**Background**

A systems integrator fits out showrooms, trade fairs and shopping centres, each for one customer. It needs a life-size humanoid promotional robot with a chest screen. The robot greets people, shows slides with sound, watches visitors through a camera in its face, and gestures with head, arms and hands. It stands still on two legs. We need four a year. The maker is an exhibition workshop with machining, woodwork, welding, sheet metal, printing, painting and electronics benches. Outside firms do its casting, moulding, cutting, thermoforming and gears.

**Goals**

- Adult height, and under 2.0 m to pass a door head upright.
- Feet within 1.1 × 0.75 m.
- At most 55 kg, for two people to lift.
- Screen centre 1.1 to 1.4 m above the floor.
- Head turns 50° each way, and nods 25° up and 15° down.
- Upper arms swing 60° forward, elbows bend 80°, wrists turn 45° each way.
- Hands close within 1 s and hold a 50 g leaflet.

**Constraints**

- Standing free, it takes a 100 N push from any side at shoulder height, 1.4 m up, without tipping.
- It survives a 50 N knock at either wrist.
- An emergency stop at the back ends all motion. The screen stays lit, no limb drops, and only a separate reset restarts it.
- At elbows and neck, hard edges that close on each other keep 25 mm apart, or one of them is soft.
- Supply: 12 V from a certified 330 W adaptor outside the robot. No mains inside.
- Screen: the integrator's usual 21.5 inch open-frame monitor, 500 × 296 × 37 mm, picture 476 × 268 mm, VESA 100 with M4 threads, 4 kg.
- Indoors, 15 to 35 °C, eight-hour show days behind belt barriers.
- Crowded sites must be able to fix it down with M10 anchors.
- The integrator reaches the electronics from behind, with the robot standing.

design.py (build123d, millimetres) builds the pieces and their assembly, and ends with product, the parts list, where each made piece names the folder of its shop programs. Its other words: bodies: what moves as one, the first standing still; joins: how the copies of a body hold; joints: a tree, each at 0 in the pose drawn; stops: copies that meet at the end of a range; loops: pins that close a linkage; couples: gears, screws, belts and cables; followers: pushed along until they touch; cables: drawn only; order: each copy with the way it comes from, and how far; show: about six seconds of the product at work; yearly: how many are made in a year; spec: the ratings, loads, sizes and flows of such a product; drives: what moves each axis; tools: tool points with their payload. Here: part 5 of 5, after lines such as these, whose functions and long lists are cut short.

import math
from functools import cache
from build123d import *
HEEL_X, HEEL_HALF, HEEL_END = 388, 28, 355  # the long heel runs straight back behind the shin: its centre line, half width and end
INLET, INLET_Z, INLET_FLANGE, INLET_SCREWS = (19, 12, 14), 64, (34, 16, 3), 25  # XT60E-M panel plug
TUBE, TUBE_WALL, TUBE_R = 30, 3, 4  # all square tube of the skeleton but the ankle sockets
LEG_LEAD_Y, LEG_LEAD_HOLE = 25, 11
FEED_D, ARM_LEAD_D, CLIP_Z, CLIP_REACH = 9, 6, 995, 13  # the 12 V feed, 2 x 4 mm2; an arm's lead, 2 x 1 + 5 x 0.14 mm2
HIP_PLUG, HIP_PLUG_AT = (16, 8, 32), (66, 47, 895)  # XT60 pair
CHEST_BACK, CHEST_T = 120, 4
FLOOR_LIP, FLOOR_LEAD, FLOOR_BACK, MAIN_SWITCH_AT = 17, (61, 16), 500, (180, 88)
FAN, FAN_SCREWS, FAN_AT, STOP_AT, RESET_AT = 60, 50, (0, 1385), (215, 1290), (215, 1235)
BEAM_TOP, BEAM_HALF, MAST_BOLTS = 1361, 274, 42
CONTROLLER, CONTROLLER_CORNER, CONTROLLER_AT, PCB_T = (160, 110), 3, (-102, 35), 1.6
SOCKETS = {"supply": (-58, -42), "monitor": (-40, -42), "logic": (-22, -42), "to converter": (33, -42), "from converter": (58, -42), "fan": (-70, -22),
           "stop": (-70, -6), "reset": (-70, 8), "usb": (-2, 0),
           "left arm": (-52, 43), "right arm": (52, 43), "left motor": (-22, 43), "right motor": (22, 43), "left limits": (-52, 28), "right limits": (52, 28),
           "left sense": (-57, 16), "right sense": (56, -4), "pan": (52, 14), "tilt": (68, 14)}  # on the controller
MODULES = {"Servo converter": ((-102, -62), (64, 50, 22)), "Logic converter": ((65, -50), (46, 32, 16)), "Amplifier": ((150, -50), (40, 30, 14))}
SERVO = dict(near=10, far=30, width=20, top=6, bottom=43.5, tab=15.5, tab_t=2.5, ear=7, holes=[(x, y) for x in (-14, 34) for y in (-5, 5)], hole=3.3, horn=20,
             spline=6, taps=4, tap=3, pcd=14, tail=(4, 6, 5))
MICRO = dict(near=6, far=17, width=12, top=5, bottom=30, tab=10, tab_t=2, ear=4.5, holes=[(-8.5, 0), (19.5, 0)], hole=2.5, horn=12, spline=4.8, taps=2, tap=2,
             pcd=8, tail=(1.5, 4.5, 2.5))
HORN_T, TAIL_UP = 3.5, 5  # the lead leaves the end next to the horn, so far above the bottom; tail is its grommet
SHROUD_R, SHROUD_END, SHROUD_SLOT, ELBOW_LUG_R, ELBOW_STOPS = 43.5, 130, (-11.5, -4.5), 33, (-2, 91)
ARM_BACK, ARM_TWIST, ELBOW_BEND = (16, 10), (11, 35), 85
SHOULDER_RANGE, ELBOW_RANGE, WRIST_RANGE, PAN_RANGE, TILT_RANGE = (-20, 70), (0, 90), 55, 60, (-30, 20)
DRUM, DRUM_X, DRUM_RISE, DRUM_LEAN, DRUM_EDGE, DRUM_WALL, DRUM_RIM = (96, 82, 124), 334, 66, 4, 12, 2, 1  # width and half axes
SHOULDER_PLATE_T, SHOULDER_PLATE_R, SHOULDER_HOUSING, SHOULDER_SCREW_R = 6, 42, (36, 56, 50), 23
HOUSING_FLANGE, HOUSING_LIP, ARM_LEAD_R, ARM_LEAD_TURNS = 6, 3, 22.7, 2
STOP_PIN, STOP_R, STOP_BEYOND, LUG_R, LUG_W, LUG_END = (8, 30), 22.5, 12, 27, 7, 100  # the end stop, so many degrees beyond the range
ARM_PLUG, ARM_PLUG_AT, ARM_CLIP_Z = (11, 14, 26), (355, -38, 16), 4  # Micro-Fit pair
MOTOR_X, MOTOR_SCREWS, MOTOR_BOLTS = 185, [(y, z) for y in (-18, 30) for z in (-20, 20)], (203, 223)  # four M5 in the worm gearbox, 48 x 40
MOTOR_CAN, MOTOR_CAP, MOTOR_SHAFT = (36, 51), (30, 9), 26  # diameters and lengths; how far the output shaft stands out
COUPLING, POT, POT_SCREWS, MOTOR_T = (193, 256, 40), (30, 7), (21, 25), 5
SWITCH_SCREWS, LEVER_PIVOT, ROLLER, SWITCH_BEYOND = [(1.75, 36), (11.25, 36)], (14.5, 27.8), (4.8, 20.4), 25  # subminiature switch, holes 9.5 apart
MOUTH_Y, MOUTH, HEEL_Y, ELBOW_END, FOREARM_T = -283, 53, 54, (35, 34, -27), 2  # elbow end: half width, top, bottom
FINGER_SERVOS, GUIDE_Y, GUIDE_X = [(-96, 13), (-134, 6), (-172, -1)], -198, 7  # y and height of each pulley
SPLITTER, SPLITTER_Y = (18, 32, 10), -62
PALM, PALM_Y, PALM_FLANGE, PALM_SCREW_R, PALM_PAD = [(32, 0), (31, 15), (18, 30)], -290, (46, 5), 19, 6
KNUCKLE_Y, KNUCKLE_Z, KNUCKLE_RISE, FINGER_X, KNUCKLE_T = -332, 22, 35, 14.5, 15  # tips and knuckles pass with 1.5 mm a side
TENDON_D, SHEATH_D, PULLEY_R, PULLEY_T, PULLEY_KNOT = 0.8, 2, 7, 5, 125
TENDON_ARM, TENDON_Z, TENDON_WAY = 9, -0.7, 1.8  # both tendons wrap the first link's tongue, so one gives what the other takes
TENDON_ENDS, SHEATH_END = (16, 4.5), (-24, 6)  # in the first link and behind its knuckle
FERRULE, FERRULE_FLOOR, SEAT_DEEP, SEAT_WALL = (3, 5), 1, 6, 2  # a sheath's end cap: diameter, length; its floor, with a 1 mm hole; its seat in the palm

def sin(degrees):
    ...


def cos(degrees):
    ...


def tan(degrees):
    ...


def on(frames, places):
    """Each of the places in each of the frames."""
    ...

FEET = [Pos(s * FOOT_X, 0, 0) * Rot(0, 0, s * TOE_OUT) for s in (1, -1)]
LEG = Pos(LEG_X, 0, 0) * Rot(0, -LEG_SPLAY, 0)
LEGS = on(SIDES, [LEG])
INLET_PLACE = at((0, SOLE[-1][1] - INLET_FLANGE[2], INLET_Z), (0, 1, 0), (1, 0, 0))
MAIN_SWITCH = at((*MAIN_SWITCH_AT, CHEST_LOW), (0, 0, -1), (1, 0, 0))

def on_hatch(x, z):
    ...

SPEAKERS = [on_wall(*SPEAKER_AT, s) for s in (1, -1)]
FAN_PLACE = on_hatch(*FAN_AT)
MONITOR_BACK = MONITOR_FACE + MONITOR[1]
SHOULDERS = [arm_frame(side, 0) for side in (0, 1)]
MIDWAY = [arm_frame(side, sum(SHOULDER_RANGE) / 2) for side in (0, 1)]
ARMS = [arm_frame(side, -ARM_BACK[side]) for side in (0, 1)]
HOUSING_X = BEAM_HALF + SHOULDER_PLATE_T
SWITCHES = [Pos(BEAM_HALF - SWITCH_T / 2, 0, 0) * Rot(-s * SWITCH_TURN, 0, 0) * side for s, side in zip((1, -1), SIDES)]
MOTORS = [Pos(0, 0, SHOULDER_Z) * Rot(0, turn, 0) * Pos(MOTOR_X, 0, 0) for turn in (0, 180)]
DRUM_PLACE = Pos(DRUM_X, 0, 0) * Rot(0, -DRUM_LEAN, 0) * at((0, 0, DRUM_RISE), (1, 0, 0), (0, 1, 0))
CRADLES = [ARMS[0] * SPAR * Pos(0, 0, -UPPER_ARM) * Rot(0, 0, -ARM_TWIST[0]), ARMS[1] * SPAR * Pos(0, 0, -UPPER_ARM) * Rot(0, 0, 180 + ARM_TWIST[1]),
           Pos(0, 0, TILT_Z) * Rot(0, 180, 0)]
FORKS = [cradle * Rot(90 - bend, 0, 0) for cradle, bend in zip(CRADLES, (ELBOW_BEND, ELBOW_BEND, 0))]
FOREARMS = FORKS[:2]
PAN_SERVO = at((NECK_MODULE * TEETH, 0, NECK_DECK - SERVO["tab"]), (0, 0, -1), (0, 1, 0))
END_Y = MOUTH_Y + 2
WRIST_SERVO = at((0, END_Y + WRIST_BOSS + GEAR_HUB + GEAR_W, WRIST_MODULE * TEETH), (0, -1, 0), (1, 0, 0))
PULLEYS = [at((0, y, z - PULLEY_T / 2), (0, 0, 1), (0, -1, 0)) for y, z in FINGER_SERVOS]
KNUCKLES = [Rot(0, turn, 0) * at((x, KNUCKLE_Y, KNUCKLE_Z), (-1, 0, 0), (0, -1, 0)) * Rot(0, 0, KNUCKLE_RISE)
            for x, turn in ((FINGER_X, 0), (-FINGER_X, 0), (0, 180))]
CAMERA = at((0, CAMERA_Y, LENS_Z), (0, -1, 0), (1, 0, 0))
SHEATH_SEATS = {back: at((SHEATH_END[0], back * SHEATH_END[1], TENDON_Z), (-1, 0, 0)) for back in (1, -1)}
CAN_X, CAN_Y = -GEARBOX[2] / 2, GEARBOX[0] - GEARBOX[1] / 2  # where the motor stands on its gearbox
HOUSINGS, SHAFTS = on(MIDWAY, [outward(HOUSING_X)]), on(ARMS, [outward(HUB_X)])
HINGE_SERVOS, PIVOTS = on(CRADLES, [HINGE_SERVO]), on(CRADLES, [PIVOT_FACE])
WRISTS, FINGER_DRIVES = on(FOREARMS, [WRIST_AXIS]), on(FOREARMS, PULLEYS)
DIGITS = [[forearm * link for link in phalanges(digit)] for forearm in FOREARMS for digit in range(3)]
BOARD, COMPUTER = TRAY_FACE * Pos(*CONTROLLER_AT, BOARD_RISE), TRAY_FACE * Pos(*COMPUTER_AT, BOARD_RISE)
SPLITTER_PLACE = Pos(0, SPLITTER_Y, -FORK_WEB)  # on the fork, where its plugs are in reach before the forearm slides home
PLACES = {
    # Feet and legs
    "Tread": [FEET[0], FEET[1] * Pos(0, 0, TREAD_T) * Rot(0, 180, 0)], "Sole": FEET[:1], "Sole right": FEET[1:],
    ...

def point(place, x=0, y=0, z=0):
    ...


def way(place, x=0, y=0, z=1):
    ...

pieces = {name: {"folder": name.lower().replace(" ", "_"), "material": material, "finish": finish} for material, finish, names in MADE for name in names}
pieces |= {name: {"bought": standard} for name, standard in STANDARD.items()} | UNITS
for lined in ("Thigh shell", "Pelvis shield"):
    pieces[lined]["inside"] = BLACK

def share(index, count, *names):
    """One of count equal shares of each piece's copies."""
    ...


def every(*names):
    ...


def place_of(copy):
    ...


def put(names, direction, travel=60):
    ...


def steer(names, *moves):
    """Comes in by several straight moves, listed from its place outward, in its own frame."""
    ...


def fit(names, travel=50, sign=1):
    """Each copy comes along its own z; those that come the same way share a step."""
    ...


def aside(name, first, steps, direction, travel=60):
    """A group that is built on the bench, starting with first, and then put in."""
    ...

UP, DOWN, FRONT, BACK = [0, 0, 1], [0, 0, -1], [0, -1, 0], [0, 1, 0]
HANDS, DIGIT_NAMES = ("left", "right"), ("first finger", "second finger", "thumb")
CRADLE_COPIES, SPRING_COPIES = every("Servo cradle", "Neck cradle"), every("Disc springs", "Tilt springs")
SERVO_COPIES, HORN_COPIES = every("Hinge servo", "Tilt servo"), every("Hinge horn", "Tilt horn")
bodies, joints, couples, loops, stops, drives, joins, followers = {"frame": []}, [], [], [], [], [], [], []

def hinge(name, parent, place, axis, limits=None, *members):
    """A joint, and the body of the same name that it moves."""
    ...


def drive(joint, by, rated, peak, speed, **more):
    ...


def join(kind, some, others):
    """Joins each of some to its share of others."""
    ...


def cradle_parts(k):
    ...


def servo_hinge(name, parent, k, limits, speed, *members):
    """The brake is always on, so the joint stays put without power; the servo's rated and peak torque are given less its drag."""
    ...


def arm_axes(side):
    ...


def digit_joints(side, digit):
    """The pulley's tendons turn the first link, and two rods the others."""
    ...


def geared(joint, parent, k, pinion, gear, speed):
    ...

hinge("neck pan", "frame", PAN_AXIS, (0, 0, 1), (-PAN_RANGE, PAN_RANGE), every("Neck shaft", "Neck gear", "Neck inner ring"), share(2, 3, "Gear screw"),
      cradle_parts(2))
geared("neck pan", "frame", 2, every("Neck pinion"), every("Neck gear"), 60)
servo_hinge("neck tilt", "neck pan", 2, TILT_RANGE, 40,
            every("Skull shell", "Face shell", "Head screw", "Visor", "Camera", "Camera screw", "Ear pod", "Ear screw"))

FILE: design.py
for side, hand in enumerate(HANDS):
    shoulder, elbow, wrist = arm_axes(side)
    hinge(shoulder, "frame", SHAFTS[side], (0, 0, 2 * side - 1), [end + ARM_BACK[side] for end in SHOULDER_RANGE], cradle_parts(side),
          share(side, 2, "Shoulder shaft", "Shoulder inner ring", "Circlip", "Key", "Potentiometer rotor", "Limit cam", "Cam screw", "Cam nut", "Slip coupling",
                "Coupling screw", "Gearmotor shaft", "Arm hub", "Clamp bolt", "Index screw", "Stop pin", "Arm clip", "Arm clip screw", "Arm plug", "Hub washer",
                "Hub screw", "Shoulder lid", "Lid screw", "Shoulder cover", "Drum screw", "Arm spar", "Arm pipe"))
    drive(shoulder, share(side, 2, "Gearmotor", "Gearmotor shaft"), 8, 12, 30)
    for end, lever, place in zip(("limit 1", "limit 2"), share(side, 2, "Switch lever"), on([MIDWAY[side]], SWITCHES)):
        bodies[name := f"{shoulder} {end}"] = [lever]
        joints.append({"name": name, "type": "hinge", "on": "frame", "moves": name, "at": point(place, 0, *LEVER_PIVOT), "axis": way(place, -1, 0, 0),
                       "range": [0, 20]})
        followers.append({"joint": name, "between": [lever, f"Limit cam-{side + 1}"], "toward": -1})
    servo_hinge(elbow, shoulder, side, [end - ELBOW_BEND for end in ELBOW_RANGE], 45, share(side, 3, "Gear servo"),
                share(side, 2, "Servo bed", "Forearm cover", "Elbow flap", "Cover screw", "Guide ferrule", "Servo splitter", "Finger servo",
                      "Finger servo screw", "Wrist servo screw", "Wrist housing", "Wrist outer ring"))
    stops += [{"joint": elbow, "at": end - ELBOW_BEND, "between": [f"Servo fork-{side + 1}", CRADLE_COPIES[side]]} for end in ELBOW_STOPS]
    stops += [{"joint": shoulder, "at": end + s * STOP_BEYOND + ARM_BACK[side], "between": share(side, 2, "Stop pin", "Shoulder housing")}
              for s, end in zip((-1, 1), SHOULDER_RANGE)]
    hinge(wrist, elbow, WRISTS[side], (0, 0, 1), (-WRIST_RANGE, WRIST_RANGE),
          share(side, 2, "Wrist shaft", "Wrist gear", "Wrist inner ring", "Palm", "Palm screw", "Palm ferrule"), share(side, 3, "Gear screw"))
    geared(wrist, elbow, side, share(side, 2, "Wrist pinion"), share(side, 2, "Wrist gear"), 60)
    for digit in range(3):
        digit_joints(side, digit)

join("weld", every("Ankle socket", "Mast"), every("Foot flange"))
for a, b in (("Leg post", "Hip flange"), ("Hip gusset", "Leg post"), ("Hip gusset", "Hip flange"), ("Pelvis beam", "Hip plate"), ("Spine", "Pelvis beam"),
             ("Waist plate", "Spine"), ("Shoulder beam", "Mast"), ("Shoulder plate", "Shoulder beam")):
    join("weld", every(a), every(b))
join("glue", every("Tread"), every("Sole", "Sole right"))
for a, b in (("Thigh fin", "Thigh shell"), ("Hip filler", "Thigh shell"), ("Knee filler", "Shin shell"), ("Outer blade", "Shin shell"),
             ("Inner blade", "Shin shell"), ("Chest floor", "Chest shell"), ("Hatch block", "Chest shell"),
             ("Roof right", "Roof left"), ("Neck sleeve", "Roof left"), ("Neck sleeve", "Roof right"), ("Visor", "Face shell"),
             ("Wrist housing", "Servo bed"), ("Horn outer ring", "Bearing cap"), ("Elbow flap", "Forearm cover"), ("Guide ferrule", "Servo bed"),
             ("Palm ferrule", "Palm")):
    join("glue", every(a), every(b))
for a, b in (("Shoulder inner ring", "Shoulder shaft"), ("Neck inner ring", "Neck shaft"), ("Wrist inner ring", "Wrist shaft")):
    join("glue", every(a), every(b))  # retaining compound
join("glue", every("Horn inner ring"), HORN_COPIES)  # retaining compound
join("glue", every("Brake nut"), CRADLE_COPIES)
join("glue", every("Friction washer")[::2], CRADLE_COPIES)
join("glue", every("Friction washer")[1::2], every("Pivot"))
join("glue", every("Servo splitter"), every("Servo fork")[:2])  # double-sided tape, which peels
join("press", every("Hatch insert"), every("Hatch block"))  # knurled, and melted in
for a, b in (("Belly nut", "Belly hanger"), ("Fork nut", "Servo fork"), ("Neck nut", "Neck bracket"), ("Module nut", "Tray"),
             ("Controller standoff", "Tray"), ("Computer standoff", "Tray"), ("Stop pin", "Arm hub"), ("Shoulder outer ring", "Shoulder housing"),
             ("Neck outer ring", "Neck housing"), ("Wrist outer ring", "Wrist housing")):
    join("press", every(a), every(b))
join("press", every("Hanger nut"), every("Belly hanger", "Belly stay"))
join("press", every("Wall nut"), every("Chest stay left", "Chest stay right"))
join("press", every("Beam nut"), every("Motor bracket", "Neck bracket"))
join("clamp", every("Arm spar"), every("Arm hub"))


def leg_steps(side):
    mine, leg, foot, hand = lambda *names: share(side, 2, *names), LEGS[side], FEET[side], HANDS[side]
    below, out = way(leg, z=-1), way(leg, 1, 0, 0)
    sole = [*put(mine("Foot plate"), UP), *fit(mine("Sole screw")), *put(mine("Tread"), DOWN),
            *aside(f"{hand} ankle", share(side, 3, "Foot flange"), put(mine("Ankle socket"), UP), UP), *fit(mine("Ankle bolt"), 100)]
    inlet = [*put(every("Inlet holder"), BACK), *fit(every("Holder screw")), *fit(every("Power inlet")), *fit(every("Inlet screw"))] if side == 0 else []
    return [*put(mine("Hip flange"), UP), *put(mine("Hip gusset"), way(leg, -1, 0, -1)), *put(mine("Hip filler"), below, 800),
            *put(mine("Thigh shell"), below, 780), *fit(mine("Thigh screw"), 100), *put(mine("Knee filler"), below, 420),
            *put(mine("Shin shell"), below, 430), *fit(mine("Shin screw"), 100), *put(mine("Thigh fin"), out), *put(mine("Outer blade"), out, 100),
            *put(mine("Inner blade"), way(leg, -1, 0, 0), 100), *fit(mine("Blade screw")),
            *aside(f"{hand} foot", [every("Sole", "Sole right")[side]], sole, below, 120), *fit(mine("Post bolt"), 100), *fit(mine("Post nut")),
            *[step for copy in mine("Ballast") for step in put([copy], UP)], *fit(mine("Ballast bolt"), 70),
            *put(every(f"Toe cover {hand}"), way(foot, 0, -1, 0), 330), *fit(mine("Toe screw")), *inlet,
            *steer(every(f"Heel cover {hand}"), (0, 14, 0), Vector(way(foot.inverse(), *BACK)) * HEEL_END), *fit(mine("Heel screw", "Heel end screw"))]


def hanger_steps(side):
    mine = lambda *names: share(side, 2, *names)
    return [*aside(f"belly hanger {side + 1}", mine("Belly hanger"), fit([*mine("Belly nut"), *share(side, 4, "Hanger nut")]), DOWN),
            *aside(f"belly stay {side + 1}", mine("Belly stay"), fit(share(2 + side, 4, "Hanger nut")), DOWN)]


def tab_screws(names):
    """Two of a servo's screws are laid in beside its grommet."""
    return [*steer(names[:2], (0, 0, 11), (-25, 0, 0)), *fit(names[2:])]


def bearing_steps(joint, rings, spacer):
    """Two bearings and their spacer, into a housing from its flange."""
    inner, outer = rings[:2], rings[2:]
    return [*fit([inner[1], outer[1]], 60, -1), *fit(spacer, 60, -1), *fit([inner[0], outer[0]], 60, -1)]


def shoulder_steps(side):
    mine, out, inward, hand = lambda *names: share(side, 2, *names), way(SHAFTS[side]), way(SHAFTS[side], z=-1), HANDS[side]
    cartridge = [*bearing_steps("Shoulder", mine("Shoulder inner ring", "Shoulder outer ring"), mine("Shoulder spacer")), *fit(mine("Shoulder shaft"), 110),
                 *put(mine("Circlip"), way(SHAFTS[side], -1, 0, 0), 45), *fit(mine("Key"))]
    motor = [*fit(share(side, 3, "Beam nut")), *put(mine("Gearmotor", "Gearmotor shaft"), inward), *fit(mine("Motor screw"))]
    return [*aside(f"{hand} shoulder bearings", mine("Shoulder housing"), cartridge, out, 120), *fit(mine("Housing screw"), 100),
            *fit(mine("Shoulder collar"), 100), *fit(mine("Collar screw"), 100),
            *put(mine("Potentiometer", "Potentiometer rotor"), inward), *fit(mine("Potentiometer screw")),
            *[step for k in (2 * side, 2 * side + 1) for step in put(share(k, 4, "Limit switch", "Switch lever"), inward)],
            *fit(mine("Switch screw")), *aside(f"{hand} limit cam", mine("Limit cam"), put(mine("Cam nut"), inward, 15), inward),
            *fit(mine("Cam screw")), *put(mine("Slip coupling"), inward), *aside(f"{hand} shoulder motor", mine("Motor bracket"), motor, inward),
            *fit(share(side, 3, "Beam bolt")), *fit(mine("Coupling screw"))]


def hinge_steps(k):
    """Servo and cap into the cradle, the fork over them, and the pivot through its cheek."""
    mine = lambda *names: share(k, 3, *names)
    (inner, outer), out, idle = mine("Friction washer"), way(HINGE_SERVOS[k]), way(PIVOTS[k])
    return [*fit(mine("Brake nut"), 60, -1), *fit([SERVO_COPIES[k], HORN_COPIES[k]]),
            *aside(f"cap {k + 1}", mine("Bearing cap"), fit(mine("Horn inner ring", "Horn outer ring"), 20), out, 30), *fit(mine("Cradle screw")),
            *fit([inner], 20), *aside(f"fork {k + 1}", mine("Servo fork"), fit(mine("Fork nut")), way(FORKS[k], 0, -1, 0), 80),
            *aside(f"pivot {k + 1}", mine("Pivot"), fit([outer], 20, -1), idle, 25), *fit(mine("Horn screw")),
            *aside(f"brake screw {k + 1}", mine("Brake screw"), fit([SPRING_COPIES[k]], 20, -1), idle, 25)]


def neck_steps():
    mine = lambda *names: share(2, 3, *names)
    cartridge = [*bearing_steps("Neck", every("Neck inner ring", "Neck outer ring"), every("Neck spacer")), *put(every("Neck shaft"), UP, 90)]
    return [*fit(mine("Beam nut")), *fit(every("Neck nut")), *aside("neck bearings", every("Neck housing"), cartridge, UP), *fit(every("Neck screw")),
            *put(every("Neck gear"), DOWN), *fit(mine("Gear screw")),
            *put(mine("Gear servo", "Gear horn"), UP), *tab_screws(every("Pan servo screw")), *put(every("Neck pinion"), DOWN), *fit(mine("Pinion screw")),
            *aside("neck hinge", every("Neck cradle"), hinge_steps(2), UP), *fit(mine("Cradle nut")), *fit(mine("Cradle bolt"))]


def ferrule_steps(names, onward):
    """Each ferrule comes from the open side, and then along its socket."""
    return [{"put": [copy], "path": [[round(7 * v, 3) for v in way(place_of(copy))], [round(60 * v, 3) for v in onward]]} for copy in names]


def hand_steps(side):
    """Link by link; each rod slides in from the front, and its rear pin goes in through a cheek."""
    steps = ferrule_steps(share(side, 2, "Palm ferrule"), way(WRISTS[side]))
    for digit in range(3):
        mine = lambda *names: share(3 * side + digit, 6, *names)
        links, knuckle_pins, rods, rod_pins = mine("Finger base", "Finger link", "Finger tip"), mine("Finger pin"), mine("Finger rod"), mine("Rod pin")
        for n, link in enumerate(links):
            steps += [*put([link], way(place_of(rods[n - 1] if n else link), 1, 0, 0), 40), *fit([knuckle_pins[n]], 40, 1 if digit else -1)]
            if n:
                steps += fit([rod_pins[n - 1]], 15)
            else:
                steps += fit(mine("Tendon screw"), 10)
            if n < 2:
                steps += [*put([rods[n]], way(place_of(rods[n]), 1, 0, 0), 60), *steer(mine(("Palm pin", "Cheek pin")[n]), (0, 0, 7), (15, 30, 0))]
    return steps


def forearm_steps(side):
    mine, own = lambda *names: share(side, 2, *names), lambda *names: share(side, 3, *names)
    top, ahead, rear, hand = way(FOREARMS[side]), way(WRISTS[side], z=-1), way(WRISTS[side]), HANDS[side]
    inner, outer = mine("Wrist inner ring"), mine("Wrist outer ring")
    servo = [*fit(mine("Wrist pinion")), *fit(own("Pinion screw"))]
    bearings = [*put([inner[0], outer[0]], ahead), *put([inner[1], outer[1]], rear)]
    return [*ferrule_steps(mine("Guide ferrule"), top), *aside(f"{hand} wrist bearings", mine("Wrist housing"), bearings, ahead),
            *put(mine("Wrist gear"), top, 80), *put(mine("Wrist shaft"), ahead),
            *fit(own("Gear screw"), 70), *aside(f"{hand} hand", mine("Palm"), hand_steps(side), ahead), *fit(mine("Palm screw"), 60),
            *aside(f"{hand} wrist servo", own("Gear servo", "Gear horn"), servo, top), *tab_screws(mine("Wrist servo screw")),
            *[step for k in range(3 * side, 3 * side + 3) for step in steer(share(k, 6, "Finger servo", "Finger horn"), (0, 13, 0), (0, 0, 80))],
            *fit(mine("Finger servo screw"), 70),
            *fit(mine("Tendon pulley"), 70), *fit(mine("Pulley screw"), 70),
            *aside(f"{hand} forearm cover", mine("Forearm cover"), put(mine("Elbow flap"), rear, 130), rear, 280), *fit(mine("Cover screw"))]


def arm_steps(side):
    mine, own, hand = lambda *names: share(side, 2, *names), lambda *names: share(side, 3, *names), HANDS[side]
    along, out = way(CRADLES[side]), way(SHAFTS[side])
    arm = [*hinge_steps(side), *put(mine("Arm spar"), along), *fit(own("Cradle nut")), *fit(own("Cradle bolt")), *put(mine("Arm pipe"), along, 250),
           *aside(f"{hand} hub", mine("Arm hub"), fit(mine("Stop pin")), along), *fit(mine("Index screw")), *fit(mine("Clamp bolt")),
           *put(mine("Shoulder lid"), way(SHAFTS[side], z=-1), 120), *fit(mine("Lid screw")), *fit(mine("Servo splitter")),
           *aside(f"{hand} forearm", mine("Servo bed"), forearm_steps(side), way(FOREARMS[side], 0, -1, 0), 140), *fit(own("Fork screw"))]
    return [*aside(f"{hand} arm", mine("Servo cradle"), arm, out), *aside(f"{hand} hub screw", mine("Hub screw"), fit(mine("Hub washer"), 20, -1), out, 20),
            *put(mine("Arm plug"), out), *fit(mine("Arm clip")), *fit(mine("Arm clip screw")),
            *put(mine("Shoulder cover"), way(ARMS[side] * DRUM_PLACE), 130), *fit(mine("Drum screw"))]


def speaker_steps(side):
    mine = lambda *names: share(side, 2, *names)
    return aside(f"{HANDS[side]} speaker", mine("Speaker case"), [*fit(mine("Speaker"), 50, -1), *fit(mine("Speaker screw"))], way(SPEAKERS[side]))


stays = [step for side, hand in enumerate(HANDS) for step in aside(f"{hand} chest stay", every(f"Chest stay {hand}"), fit(share(side, 2, "Wall nut")), UP, 200)]
chest_box = [*put(every("Chest floor"), UP, 400), *stays, *fit(every("Wall screw")), *put(every("Hatch block"), BACK), *fit(every("Hatch insert")),
             *speaker_steps(0), *speaker_steps(1), *fit(every("Case screw"))]
screen = [*put(every("Screen bracket"), BACK), *fit(every("Monitor screw"), 140)]
chest_frame = [*aside("mast", ["Foot flange-3"], [*put(every("Mast"), UP), *put(every("Shoulder beam"), UP), *put(["Shoulder plate-1"], [1, 0, 0]),
                                                  *put(["Shoulder plate-2"], [-1, 0, 0])], BACK),
               *fit(every("Mast bolt")), *fit(every("Mast nut"))]
tray = [*fit(every("Controller standoff", "Computer standoff"), 30, -1), *fit(every("Module nut")), *fit(every("Controller", "Computer", *MODULES)),
        *fit(every("Controller screw", "Computer screw", "Module screw"))]
face = [*put(every("Visor"), BACK, 160), *put(every("Camera"), BACK, 160), *fit(every("Camera screw"), 130), *fit(every("Ear pod")), *fit(every("Ear screw"))]
hatch = [*put(every("Fan"), FRONT), *fit(every("Fan screw")), *fit(every("Stop button")), *put(every("Stop contact"), FRONT),
         *put(every("Reset button"), FRONT), *fit(every("Reset nut"))]
order = [
    {"put": every("Hip plate")}, *put(every("Pelvis beam"), UP), *put(every("Spine"), UP), *put(every("Waist plate"), UP),
    *[step for side, hand in enumerate(HANDS) for step in aside(f"{hand} leg", share(side, 2, "Leg post"), leg_steps(side), DOWN)], *fit(every("Hip bolt")),
    *put(["Pelvis shield-1"], FRONT, 120), *put(["Pelvis shield-2"], BACK, 120), *fit(every("Pelvis screw")),
    *put(every("Hip plug"), BACK), *fit(every("Lead clip")), *fit(every("Clip screw")),
    *aside("chest box", every("Chest shell"), chest_box, UP), *fit(every("Floor screw")), *hanger_steps(0), *hanger_steps(1), *fit(every("Hanger screw")),
    *put(["Belly shell-1"], FRONT, 200), *put(["Belly shell-2"], BACK, 200), *fit(every("Belly screw", "Lap screw", "Stay screw")),
    *put(every("Main switch"), UP), *fit(every("Switch nut")),
    *aside("chest frame", every("Monitor", "Monitor panel"), [*screen, *chest_frame], UP, 400), *fit(every("Chest bolt")), *fit(every("Stay bolt")),
    *shoulder_steps(0), *shoulder_steps(1),
    *aside("neck", every("Neck bracket"), neck_steps(), UP, 120), *fit(share(2, 3, "Beam bolt")), *aside("tray", every("Tray"), tray, BACK, 140),
    *fit(every("Tray screw"), 120),
    *aside("roof", every("Roof left"), [*put(every("Roof right"), [-1, 0, 0], 80), *put(every("Neck sleeve"), UP)], UP, 330), *fit(every("Roof screw")),
    *put(every("Skull shell"), BACK, 120), *fit(share(2, 3, "Fork screw"), 80), *aside("face", every("Face shell"), face, FRONT, 160),
    *fit(every("Head screw"), 80),
    *arm_steps(0), *arm_steps(1), *aside("hatch", every("Hatch"), hatch, BACK), *fit(every("Hatch screw")),
]

# ---- Wiring
def run(body, place, *points):
    """Corners of a cable's way on one body, in the frame of place."""
    return [(body, (place * Pos(*p)).position) for p in points]


def fixed(*points):
    return run("frame", Location(), *points)


def lead(d, finishes, *runs, pitch=2.5, bend=4):
    """Wires side by side, one for each finish, along straight runs with rounded corners; at both ends they spread to the pitch of their pins."""
    owners, points = zip(*[corner for some in runs for corner in some])
    legs = [b - a for a, b in zip(points, points[1:])]
    needs = [0, *[(bend + len(finishes)) * d * tan(a.get_angle(b) / 2) for a, b in zip(legs, legs[1:])], 0]
    room = [min(1, 0.98 * leg.length / (a + b + 0.01)) for leg, a, b in zip(legs, needs, needs[1:])]
    way_points = [(owners[0], points[0], legs[0].normalized(), legs[0].cross(Vector(0.001, 0, 1)).normalized())]
    for k in range(1, len(legs)):
        cut, across = needs[k] * min(room[k - 1:k + 1]), way_points[-1][3]
        before, after = legs[k - 1].normalized(), legs[k].normalized()
        carried = across - (before + after) * (across.dot(after) / (1 + before.dot(after)))
        way_points += [(owners[k], points[k] - before * cut, before, across)] * (cut > 0.2) + [(owners[k], points[k] + after * cut, after, carried)]
    way_points.append((owners[-1], points[-1], *way_points[-1][2:]))
    spread = [pitch, *[d] * (len(way_points) - 2), pitch]
    return [{"d": d, "finish": finish, "through": [[body, [round(v, 2) for v in p + across * apart * (k - (len(finishes) - 1) / 2)],
                                                    [round(v, 3) for v in heading]]
                                                   for (body, p, heading, across), apart in zip(way_points, spread)]} for k, finish in enumerate(finishes)]


def socket(name, y, shift=0):
    """From a plug on the controller back to the depth y."""
    x, face, z = point(BOARD, SOCKETS[name][0] + shift, SOCKETS[name][1], PCB_T)
    return fixed((x, face, z), (x, y, z))


def terminal(name, side, y):
    """From a module's top, at its input (-1) or output (1), back to the depth y."""
    length, _, height = MODULES[name][1]
    x, face, z = point(PLACES[name][0], side * (length / 2 - 6), 0, height)
    return fixed((x, face, z), (x, y, z))


def usb(port):
    return run("frame", COMPUTER, (44, port, 9), (68, port, 9))


def tail(body, place, kind, reach):
    """The last of a servo's lead, straight into its grommet."""
    x, z = -kind["near"] - kind["tail"][0], TAIL_UP - kind["bottom"]
    return run(body, place, (x - reach, 0, z), (x, 0, z))


POWER, SIGNAL, TENDON, SHEATH = ["black rubber"], ["grey plastic"], ["white cord"], ["steel"]
PAIR, RIBBON = ["black plastic", "red plastic"], ["black plastic", "red plastic", "white plastic"]


def neck_way(x):
    """Up the hollow shaft, past the cross bolt and out of the cradle."""
    return [*fixed((x, 0, 1400)), *run("neck pan", CRADLES[2], (-x, 5.5, 110), (-0.75 * x - 0.5, 5.5, 53.5), (-0.75 * x - 8, -19, 29.5))]


def shoulder_coil(side):
    """In the collar the lead lies in loose turns, which open and close by 8% from stop to stop."""
    s, steps = 1 - 2 * side, 12 * ARM_LEAD_TURNS
    sweep = 360 * ARM_LEAD_TURNS + s * (sum(SHOULDER_RANGE) / 2 + ARM_BACK[side])
    start, end = HOUSING_X + 17, HOUSING_X + SHOULDER_HOUSING[2] - LUG_W - 7
    corners_r = ARM_LEAD_R / cos(sweep / steps / 2)
    turns = [(start + (end - start) * k / steps, corners_r * sin(sweep * k / steps), -corners_r * cos(sweep * k / steps)) for k in range(steps)]
    return [*run("frame", MIDWAY[side], (start, -30, -40), *turns[:steps // 2]), *run(f"{HANDS[side]} shoulder", MIDWAY[side], *turns[steps // 2:])]


def arm_leads(side):
    hand, s = HANDS[side], 1 - 2 * side
    shoulder, elbow, mid, forearm, (x, y, z) = f"{hand} shoulder", f"{hand} elbow", MIDWAY[side], FOREARMS[side], ARM_PLUG_AT
    pins = lambda k: run(elbow, forearm * SPLITTER_PLACE, (0, 3 - 4 * k, SPLITTER[2]), (0, 3 - 4 * k, SPLITTER[2] + 18))
    chest = [socket(f"{hand} arm", 70), fixed((s * 290, 70, 1330), (s * 292, -s * 20, 1340)), shoulder_coil(side),
             run(shoulder, ARMS[side], (DRUM_X - 14, 0, -ARM_LEAD_R), (x - 2, 0, -ARM_LEAD_R), (x, y, -ARM_LEAD_R), (x, y, z))]
    arm = [run(shoulder, ARMS[side], (x, y, z + ARM_PLUG[2]), (x, y, 66), (384, 0, 66), (384, 0, -26)),
           run(shoulder, CRADLES[side], (0, 6.5, 120), (0, 6.5, 53), (-8, -19, 29.5), (-8, -20, -4)),
           run(elbow, forearm, (-8, -50, 2), (-26, -70, -2), (-26, -88, 24), (-4, -52, 30)), run(elbow, forearm * SPLITTER_PLACE, (0, 11, SPLITTER[2]))]
    leads = [lead(ARM_LEAD_D, POWER, *chest, bend=2), lead(ARM_LEAD_D, POWER, *arm, bend=2),
             lead(1.6, RIBBON, pins(0), run(elbow, forearm, (-14, -62, 4), (-8, -50, -12)), run(shoulder, CRADLES[side], (-8, -22, -24)),
                  tail(shoulder, HINGE_SERVOS[side], SERVO, 11), bend=2),
             lead(1.2, RIBBON, pins(4), run(elbow, forearm, (-14, -129, 34), (-16, -81, 34), (-30, -100, 30)),
                  tail(elbow, forearm * WRIST_SERVO, SERVO, 14)),
             lead(4, POWER, socket(f"{hand} motor", 99), fixed((s * (MOTOR_X + CAN_X), 99, 1350)),
                  run("frame", MOTORS[side], (CAN_X, CAN_Y + MOTOR_CAN[1] + MOTOR_CAP[1] / 2, -s * MOTOR_CAP[0] / 2))),
             lead(1.2, RIBBON, socket(f"{hand} sense", 55), fixed((s * 250, 55, 1378)),
                  run("frame", mid, (250, 0, -32), (BEAM_HALF - POT[1] / 2, 0, -32), (BEAM_HALF - POT[1] / 2, 0, -POT[0] / 2)), pitch=2)]
    for k, switch in enumerate(SWITCHES):
        leads.append(lead(1.8, PAIR, socket(f"{hand} limits", 48, 3.96 * (2 * k - 1)), fixed((s * 225, 48, 1378)),
                          run("frame", SHOULDERS[side], (240, (1 - 2 * k) * 50, -30)),
                          run("frame", mid * switch, ((2 * k - 1) * 25, 6.5, 52), (0, 6.5, 52), (0, 6.5, 39)), pitch=3.96))
    for digit, pulley in enumerate(PULLEYS):
        loop, gap = 22 + 5 * digit, -MICRO["near"] - 3
        leads.append(lead(1.2, RIBBON, pins(digit + 1), run(elbow, forearm, (loop - 8, -118, loop), (loop, -78, 10)),
                          run(elbow, forearm * pulley, (gap - 6, 17, 0), (gap, 14, TAIL_UP - MICRO["bottom"])),
                          tail(elbow, forearm * pulley, MICRO, 1.5), bend=2))
    return leads


def tendon(side, digit, back):
    """From its pulley to the first link's back (1) or inside (-1); from the guide through the wrist to the palm it runs in a sheath of close-wound
    steel wire with a PTFE liner, whose ends stand on the ferrules' floors."""
    hand, k, (_, z) = HANDS[side], 3 * side + digit, FINGER_SERVOS[digit]
    pulley, forearm, knuckle = f"{hand} {DIGIT_NAMES[digit]}", FOREARMS[side], FOREARMS[side] * KNUCKLES[digit]
    arc = lambda r, angles, turn, height: [(r / cos(12.5) * cos(a), turn * r / cos(12.5) * sin(a), height) for a in angles]
    wrap = arc(PULLEY_R, range(back * -PULLEY_KNOT % 360, 95, -25), -back, PULLEY_T / 2)
    x, up, seat = -back * (2.8 - 0.8 * (digit != 1)), 2.4 * (1 - digit), SHEATH_SEATS[back]
    sheath = [run(f"{hand} elbow", forearm, (-back * GUIDE_X, GUIDE_Y - FERRULE_FLOOR, z), (-back * GUIDE_X, GUIDE_Y - 10, z),
                  (x, WRIST_SERVO.position.Y + 8, up)),
              run(f"{hand} wrist", forearm, (x, PALM_Y - 4, up)), run(f"{hand} wrist", knuckle * seat, (0, 0, 6), (0, 0, FERRULE_FLOOR - SEAT_DEEP))]
    link = run(f"{pulley} base", DIGITS[k][0], *arc(TENDON_ARM, (95, 70, 45), back, TENDON_Z),
               *[(along, back * TENDON_ENDS[1], TENDON_Z) for along in (TENDON_ARM, TENDON_ENDS[0])])
    return [*lead(SHEATH_D, SHEATH, *sheath),
            *lead(TENDON_D, TENDON, run(pulley, FINGER_DRIVES[k], *wrap),
                  run(f"{hand} elbow", forearm, (-back * GUIDE_X, GUIDE_Y + 4, z)), *sheath, run(f"{hand} wrist", knuckle * seat, (0, 0, -13)), link, bend=11.5)]


# Rails: 12 V, 27.5 A: a certified 330 W mains adaptor, which stands outside and is not part of the robot -> inlet in the left heel -> feed up the leg
#          -> hip plug -> main switch -> controller. With every drive stalled at once the robot takes 3 + 8.8 + 12.2 = 24 A.
#        12 V, always on, 3 A: a 3 A fuse for the monitor (1.4 A), another for fan (0.13 A) and logic converter (1.5 A).
#        12 V behind the stop relay, 21 A: a 5 A fuse for each shoulder motor (2 A running, 4.4 A stalled), a 20 A fuse for the servo converter (12.2 A).
#        7.4 V, 25 A: servo converter -> controller; the twelve servos stalled take 132 W, 17.8 A. A 10 A fuse for each arm's lead (7.3 A), and a
#          resettable fuse for each servo and its ribbon, on the splitter or the controller: 2.6 A for an elbow, 1.1 A for wrist, pan and tilt, 0.35 A for a finger.
#          These fuses only guard the wires. A blocked servo guards itself: each is set to cut its motor after one second at stall, until its command changes.
#        5 V, 5 A: logic converter -> amplifier (1.4 A), and -> computer -> USB -> Arduino Nano and camera (0.3 A).
# Shoulder motors: a reversing relay and a MOSFET each, two-core lead. Each limit switch lies in the motor's feed for its own direction, so it stops the
# motor whatever the Nano does; the potentiometers go to the Nano's inputs on the sense plugs, JST PH, which fit no servo's socket.
# Plugs that are alike are keyed, each to its own socket; the servos' standard ones bear their socket's number.
# Elbow, wrist and finger servos: five pulse lines and 7.4 V in one lead to the plug in each shoulder's drum, a second to the splitter, then each servo's
# own ribbon, with 60 mm to spare for plugging. Pan and tilt servos: their own ribbons. The hatch's leads hang in loops, and let it stand 200 mm off.
# The stop button opens the relay's coil, which holds itself in until then; only the reset button pulls it in again. The screen stays lit, and worms and
# brakes hold the pose. The servos get no pulses until the Nano enables them, one by one, from the pose that it last set.
FEED_CLIP = CLIP_REACH, TUBE / 2 + FEED_D / 2 + 1.2
harness = [
    lead(FEED_D, POWER, run("frame", FEET[0] * INLET_PLACE, (0, 0, -INLET[2])),
         run("frame", LEG, (-17, 24, 77), (-15, 24, 115), (0, LEG_LEAD_Y, 132), (0, LEG_LEAD_Y, 845)), fixed((*HIP_PLUG_AT[:2], 845), HIP_PLUG_AT), bend=2),
    lead(FEED_D, POWER, run("frame", Pos(HIP_PLUG_AT), (0, 0, HIP_PLUG[2]), (0, 0, HIP_PLUG[2] + 18)),
         fixed((*FEED_CLIP, CLIP_Z - 22), (*FEED_CLIP, CLIP_Z + 22), (*FLOOR_LEAD, 1045), (*FLOOR_LEAD, 1094), (100, 58, 1100)),
         run("frame", MAIN_SWITCH, (-45, 0, -75), (-8, 0, -75), (-8, 0, -CHEST_T - 26)), bend=2),
    lead(4, PAIR, socket("supply", 75), run("frame", MAIN_SWITCH, (8, 0, -70), (8, 0, -CHEST_T - 26)), pitch=7.2),
    lead(4, POWER, socket("monitor", 55), fixed((220, 55, 1203), (220, -70, 1170), (120, -70, 1170), (120, MONITOR_BACK, 1170))),
    lead(4, POWER, run("frame", COMPUTER, (-5, -28, 3), (-5, -52, 3), (40, -52, 35)),
         fixed((-220, 60, 1208), (-220, -70, 1170), (-120, -70, 1170), (-120, MONITOR_BACK, 1170))),
    lead(2, PAIR, socket("logic", 80), terminal("Logic converter", -1, 80)[::-1], pitch=3.96),
    lead(2, PAIR, terminal("Logic converter", 1, 55), run("frame", COMPUTER, (-28, -62, 30), (-28, -50, 3), (-28, -28, 3))),
    lead(1.6, PAIR, terminal("Logic converter", 1, 48), terminal("Amplifier", 0, 48)[::-1]),
    lead(3.2, PAIR, socket("to converter", 65), terminal("Servo converter", -1, 65)[::-1], pitch=5),
    lead(4, PAIR, socket("from converter", 70), terminal("Servo converter", 1, 70)[::-1], pitch=7.2),
    lead(3.5, SIGNAL, usb(-18), run("frame", COMPUTER, (68, -18, 60)), run("frame", BOARD * Pos(*SOCKETS["usb"]), (55, 0, 60), (30, 0, 6), (-1, 0, 6))),
    lead(3.5, SIGNAL, usb(-6), fixed((-175, 34, 1254), (-175, 62, 1215)), terminal("Amplifier", -1, 62)[::-1]),
    lead(3.5, SIGNAL, usb(18), run("frame", COMPUTER, (68, 18, 40)), fixed((-2, 65, 1400)), neck_way(-2), run("neck pan", CRADLES[2], (-10, -45, 5)),
         run("neck tilt", CAMERA, (-25, -30, -55), (0, 0, -50), (0, 0, -PCB_T))),
    lead(1.6, RIBBON, socket("tilt", 55), fixed((2, 55, 1400)), neck_way(2), run("neck pan", CRADLES[2], (-9, -24, 10), (-11, -24, -28)),
         tail("neck pan", HINGE_SERVOS[2], SERVO, 14), bend=2),
    lead(1.2, RIBBON, socket("pan", 50), fixed((50, 50, 1390), (50, -52, 1390)), tail("frame", PAN_SERVO, SERVO, 38)),
    lead(1.2, PAIR, socket("fan", 90), fixed((125, 104, 1120), (70, 104, 1120)), run("frame", FAN_PLACE, (-60, 20, -12), (-FAN / 2, 20, -12))),
    lead(1.6, PAIR, socket("stop", 55), fixed((205, 55, 1130), (245, 55, 1130)), run("frame", on_hatch(*STOP_AT), (-30, 0, -65), (0, 0, -65), (0, 0, -CHEST_T - 42))),
    lead(1.6, PAIR, socket("reset", 85), fixed((210, 95, 1105), (250, 95, 1105)), run("frame", on_hatch(*RESET_AT), (0, -20, -45), (0, 0, -45), (0, 0, -25))),
    *[lead(1.6, PAIR, terminal("Amplifier", 1, 85 + 5 * side),
           run("frame", SPEAKERS[side], ((1 - 2 * side) * 60, -50, -40), (0, -50, -25), (0, -50, 10), (0, -15, 10))) for side in (0, 1)],
    *arm_leads(0), *arm_leads(1),
    *[tendon(side, digit, back) for side in (0, 1) for digit in range(3) for back in (1, -1)],
]
cables = [wire for wires in harness for wire in wires]


def gesture(side, shoulder=0, elbow=0, wrist=0, curls=(0, 0, 0)):
    return dict(zip([*arm_axes(side), *[f"{HANDS[side]} {digit}" for digit in DIGIT_NAMES]], (shoulder, elbow, wrist, *curls)))

product = {
    "name": "Humanoid promotional robot with chest screen",
    "yearly": 4,
    "pieces": pieces,
    "bodies": bodies,
    "joins": joins,
    "joints": joints,
    "couples": couples,
    "loops": loops,
    "stops": stops,
    "followers": followers,
    "drives": drives,
    "tools": [{"on": f"Palm-{side + 1}", "at": point(FOREARMS[side], y=KNUCKLE_Y - 60), "payload_kg": 0.05} for side in (0, 1)],  # gestures only: a leaflet
    "cables": cables,
    "order": order,
    "show": [
        {"light": True, "seconds": 0.5},
        {"move": {"neck pan": 40, "neck tilt": 10, **gesture(1, 55, -45, 50)}, "seconds": 1.8},
        {"move": gesture(1, 55, -45, 50, (60, 60, 60)), "seconds": 0.8},
        {"move": {"neck pan": -45, "neck tilt": -15, **gesture(0, 75, -55, -45, (0, 68, 60)), **gesture(1)}, "seconds": 2.5},
        {"move": {"neck pan": 0, "neck tilt": 0, **gesture(0)}, "seconds": 2.5},
    ],
    "spec": {
        "size": [None, None, 1832], "grams": 49000,
        "volts": 12, "watts": 330, "mates": [["Monitor-1", "VESA 100"]],
        "loads": [  # a visitor's push on the shoulder, and a knock on the forearm; estimates
            *[{"on": "Shoulder housing-1", "newtons": 100, "way": direction} for direction in ([-1, 0, 0], BACK)],
            *[{"on": "Servo bed-1", "newtons": 50, "way": way(FOREARMS[0], *direction), "at": point(FOREARMS[0], MOUTH - 5, END_Y + 2)}
              for direction in ((1, 0, 0), DOWN)],
        ],
    },
}
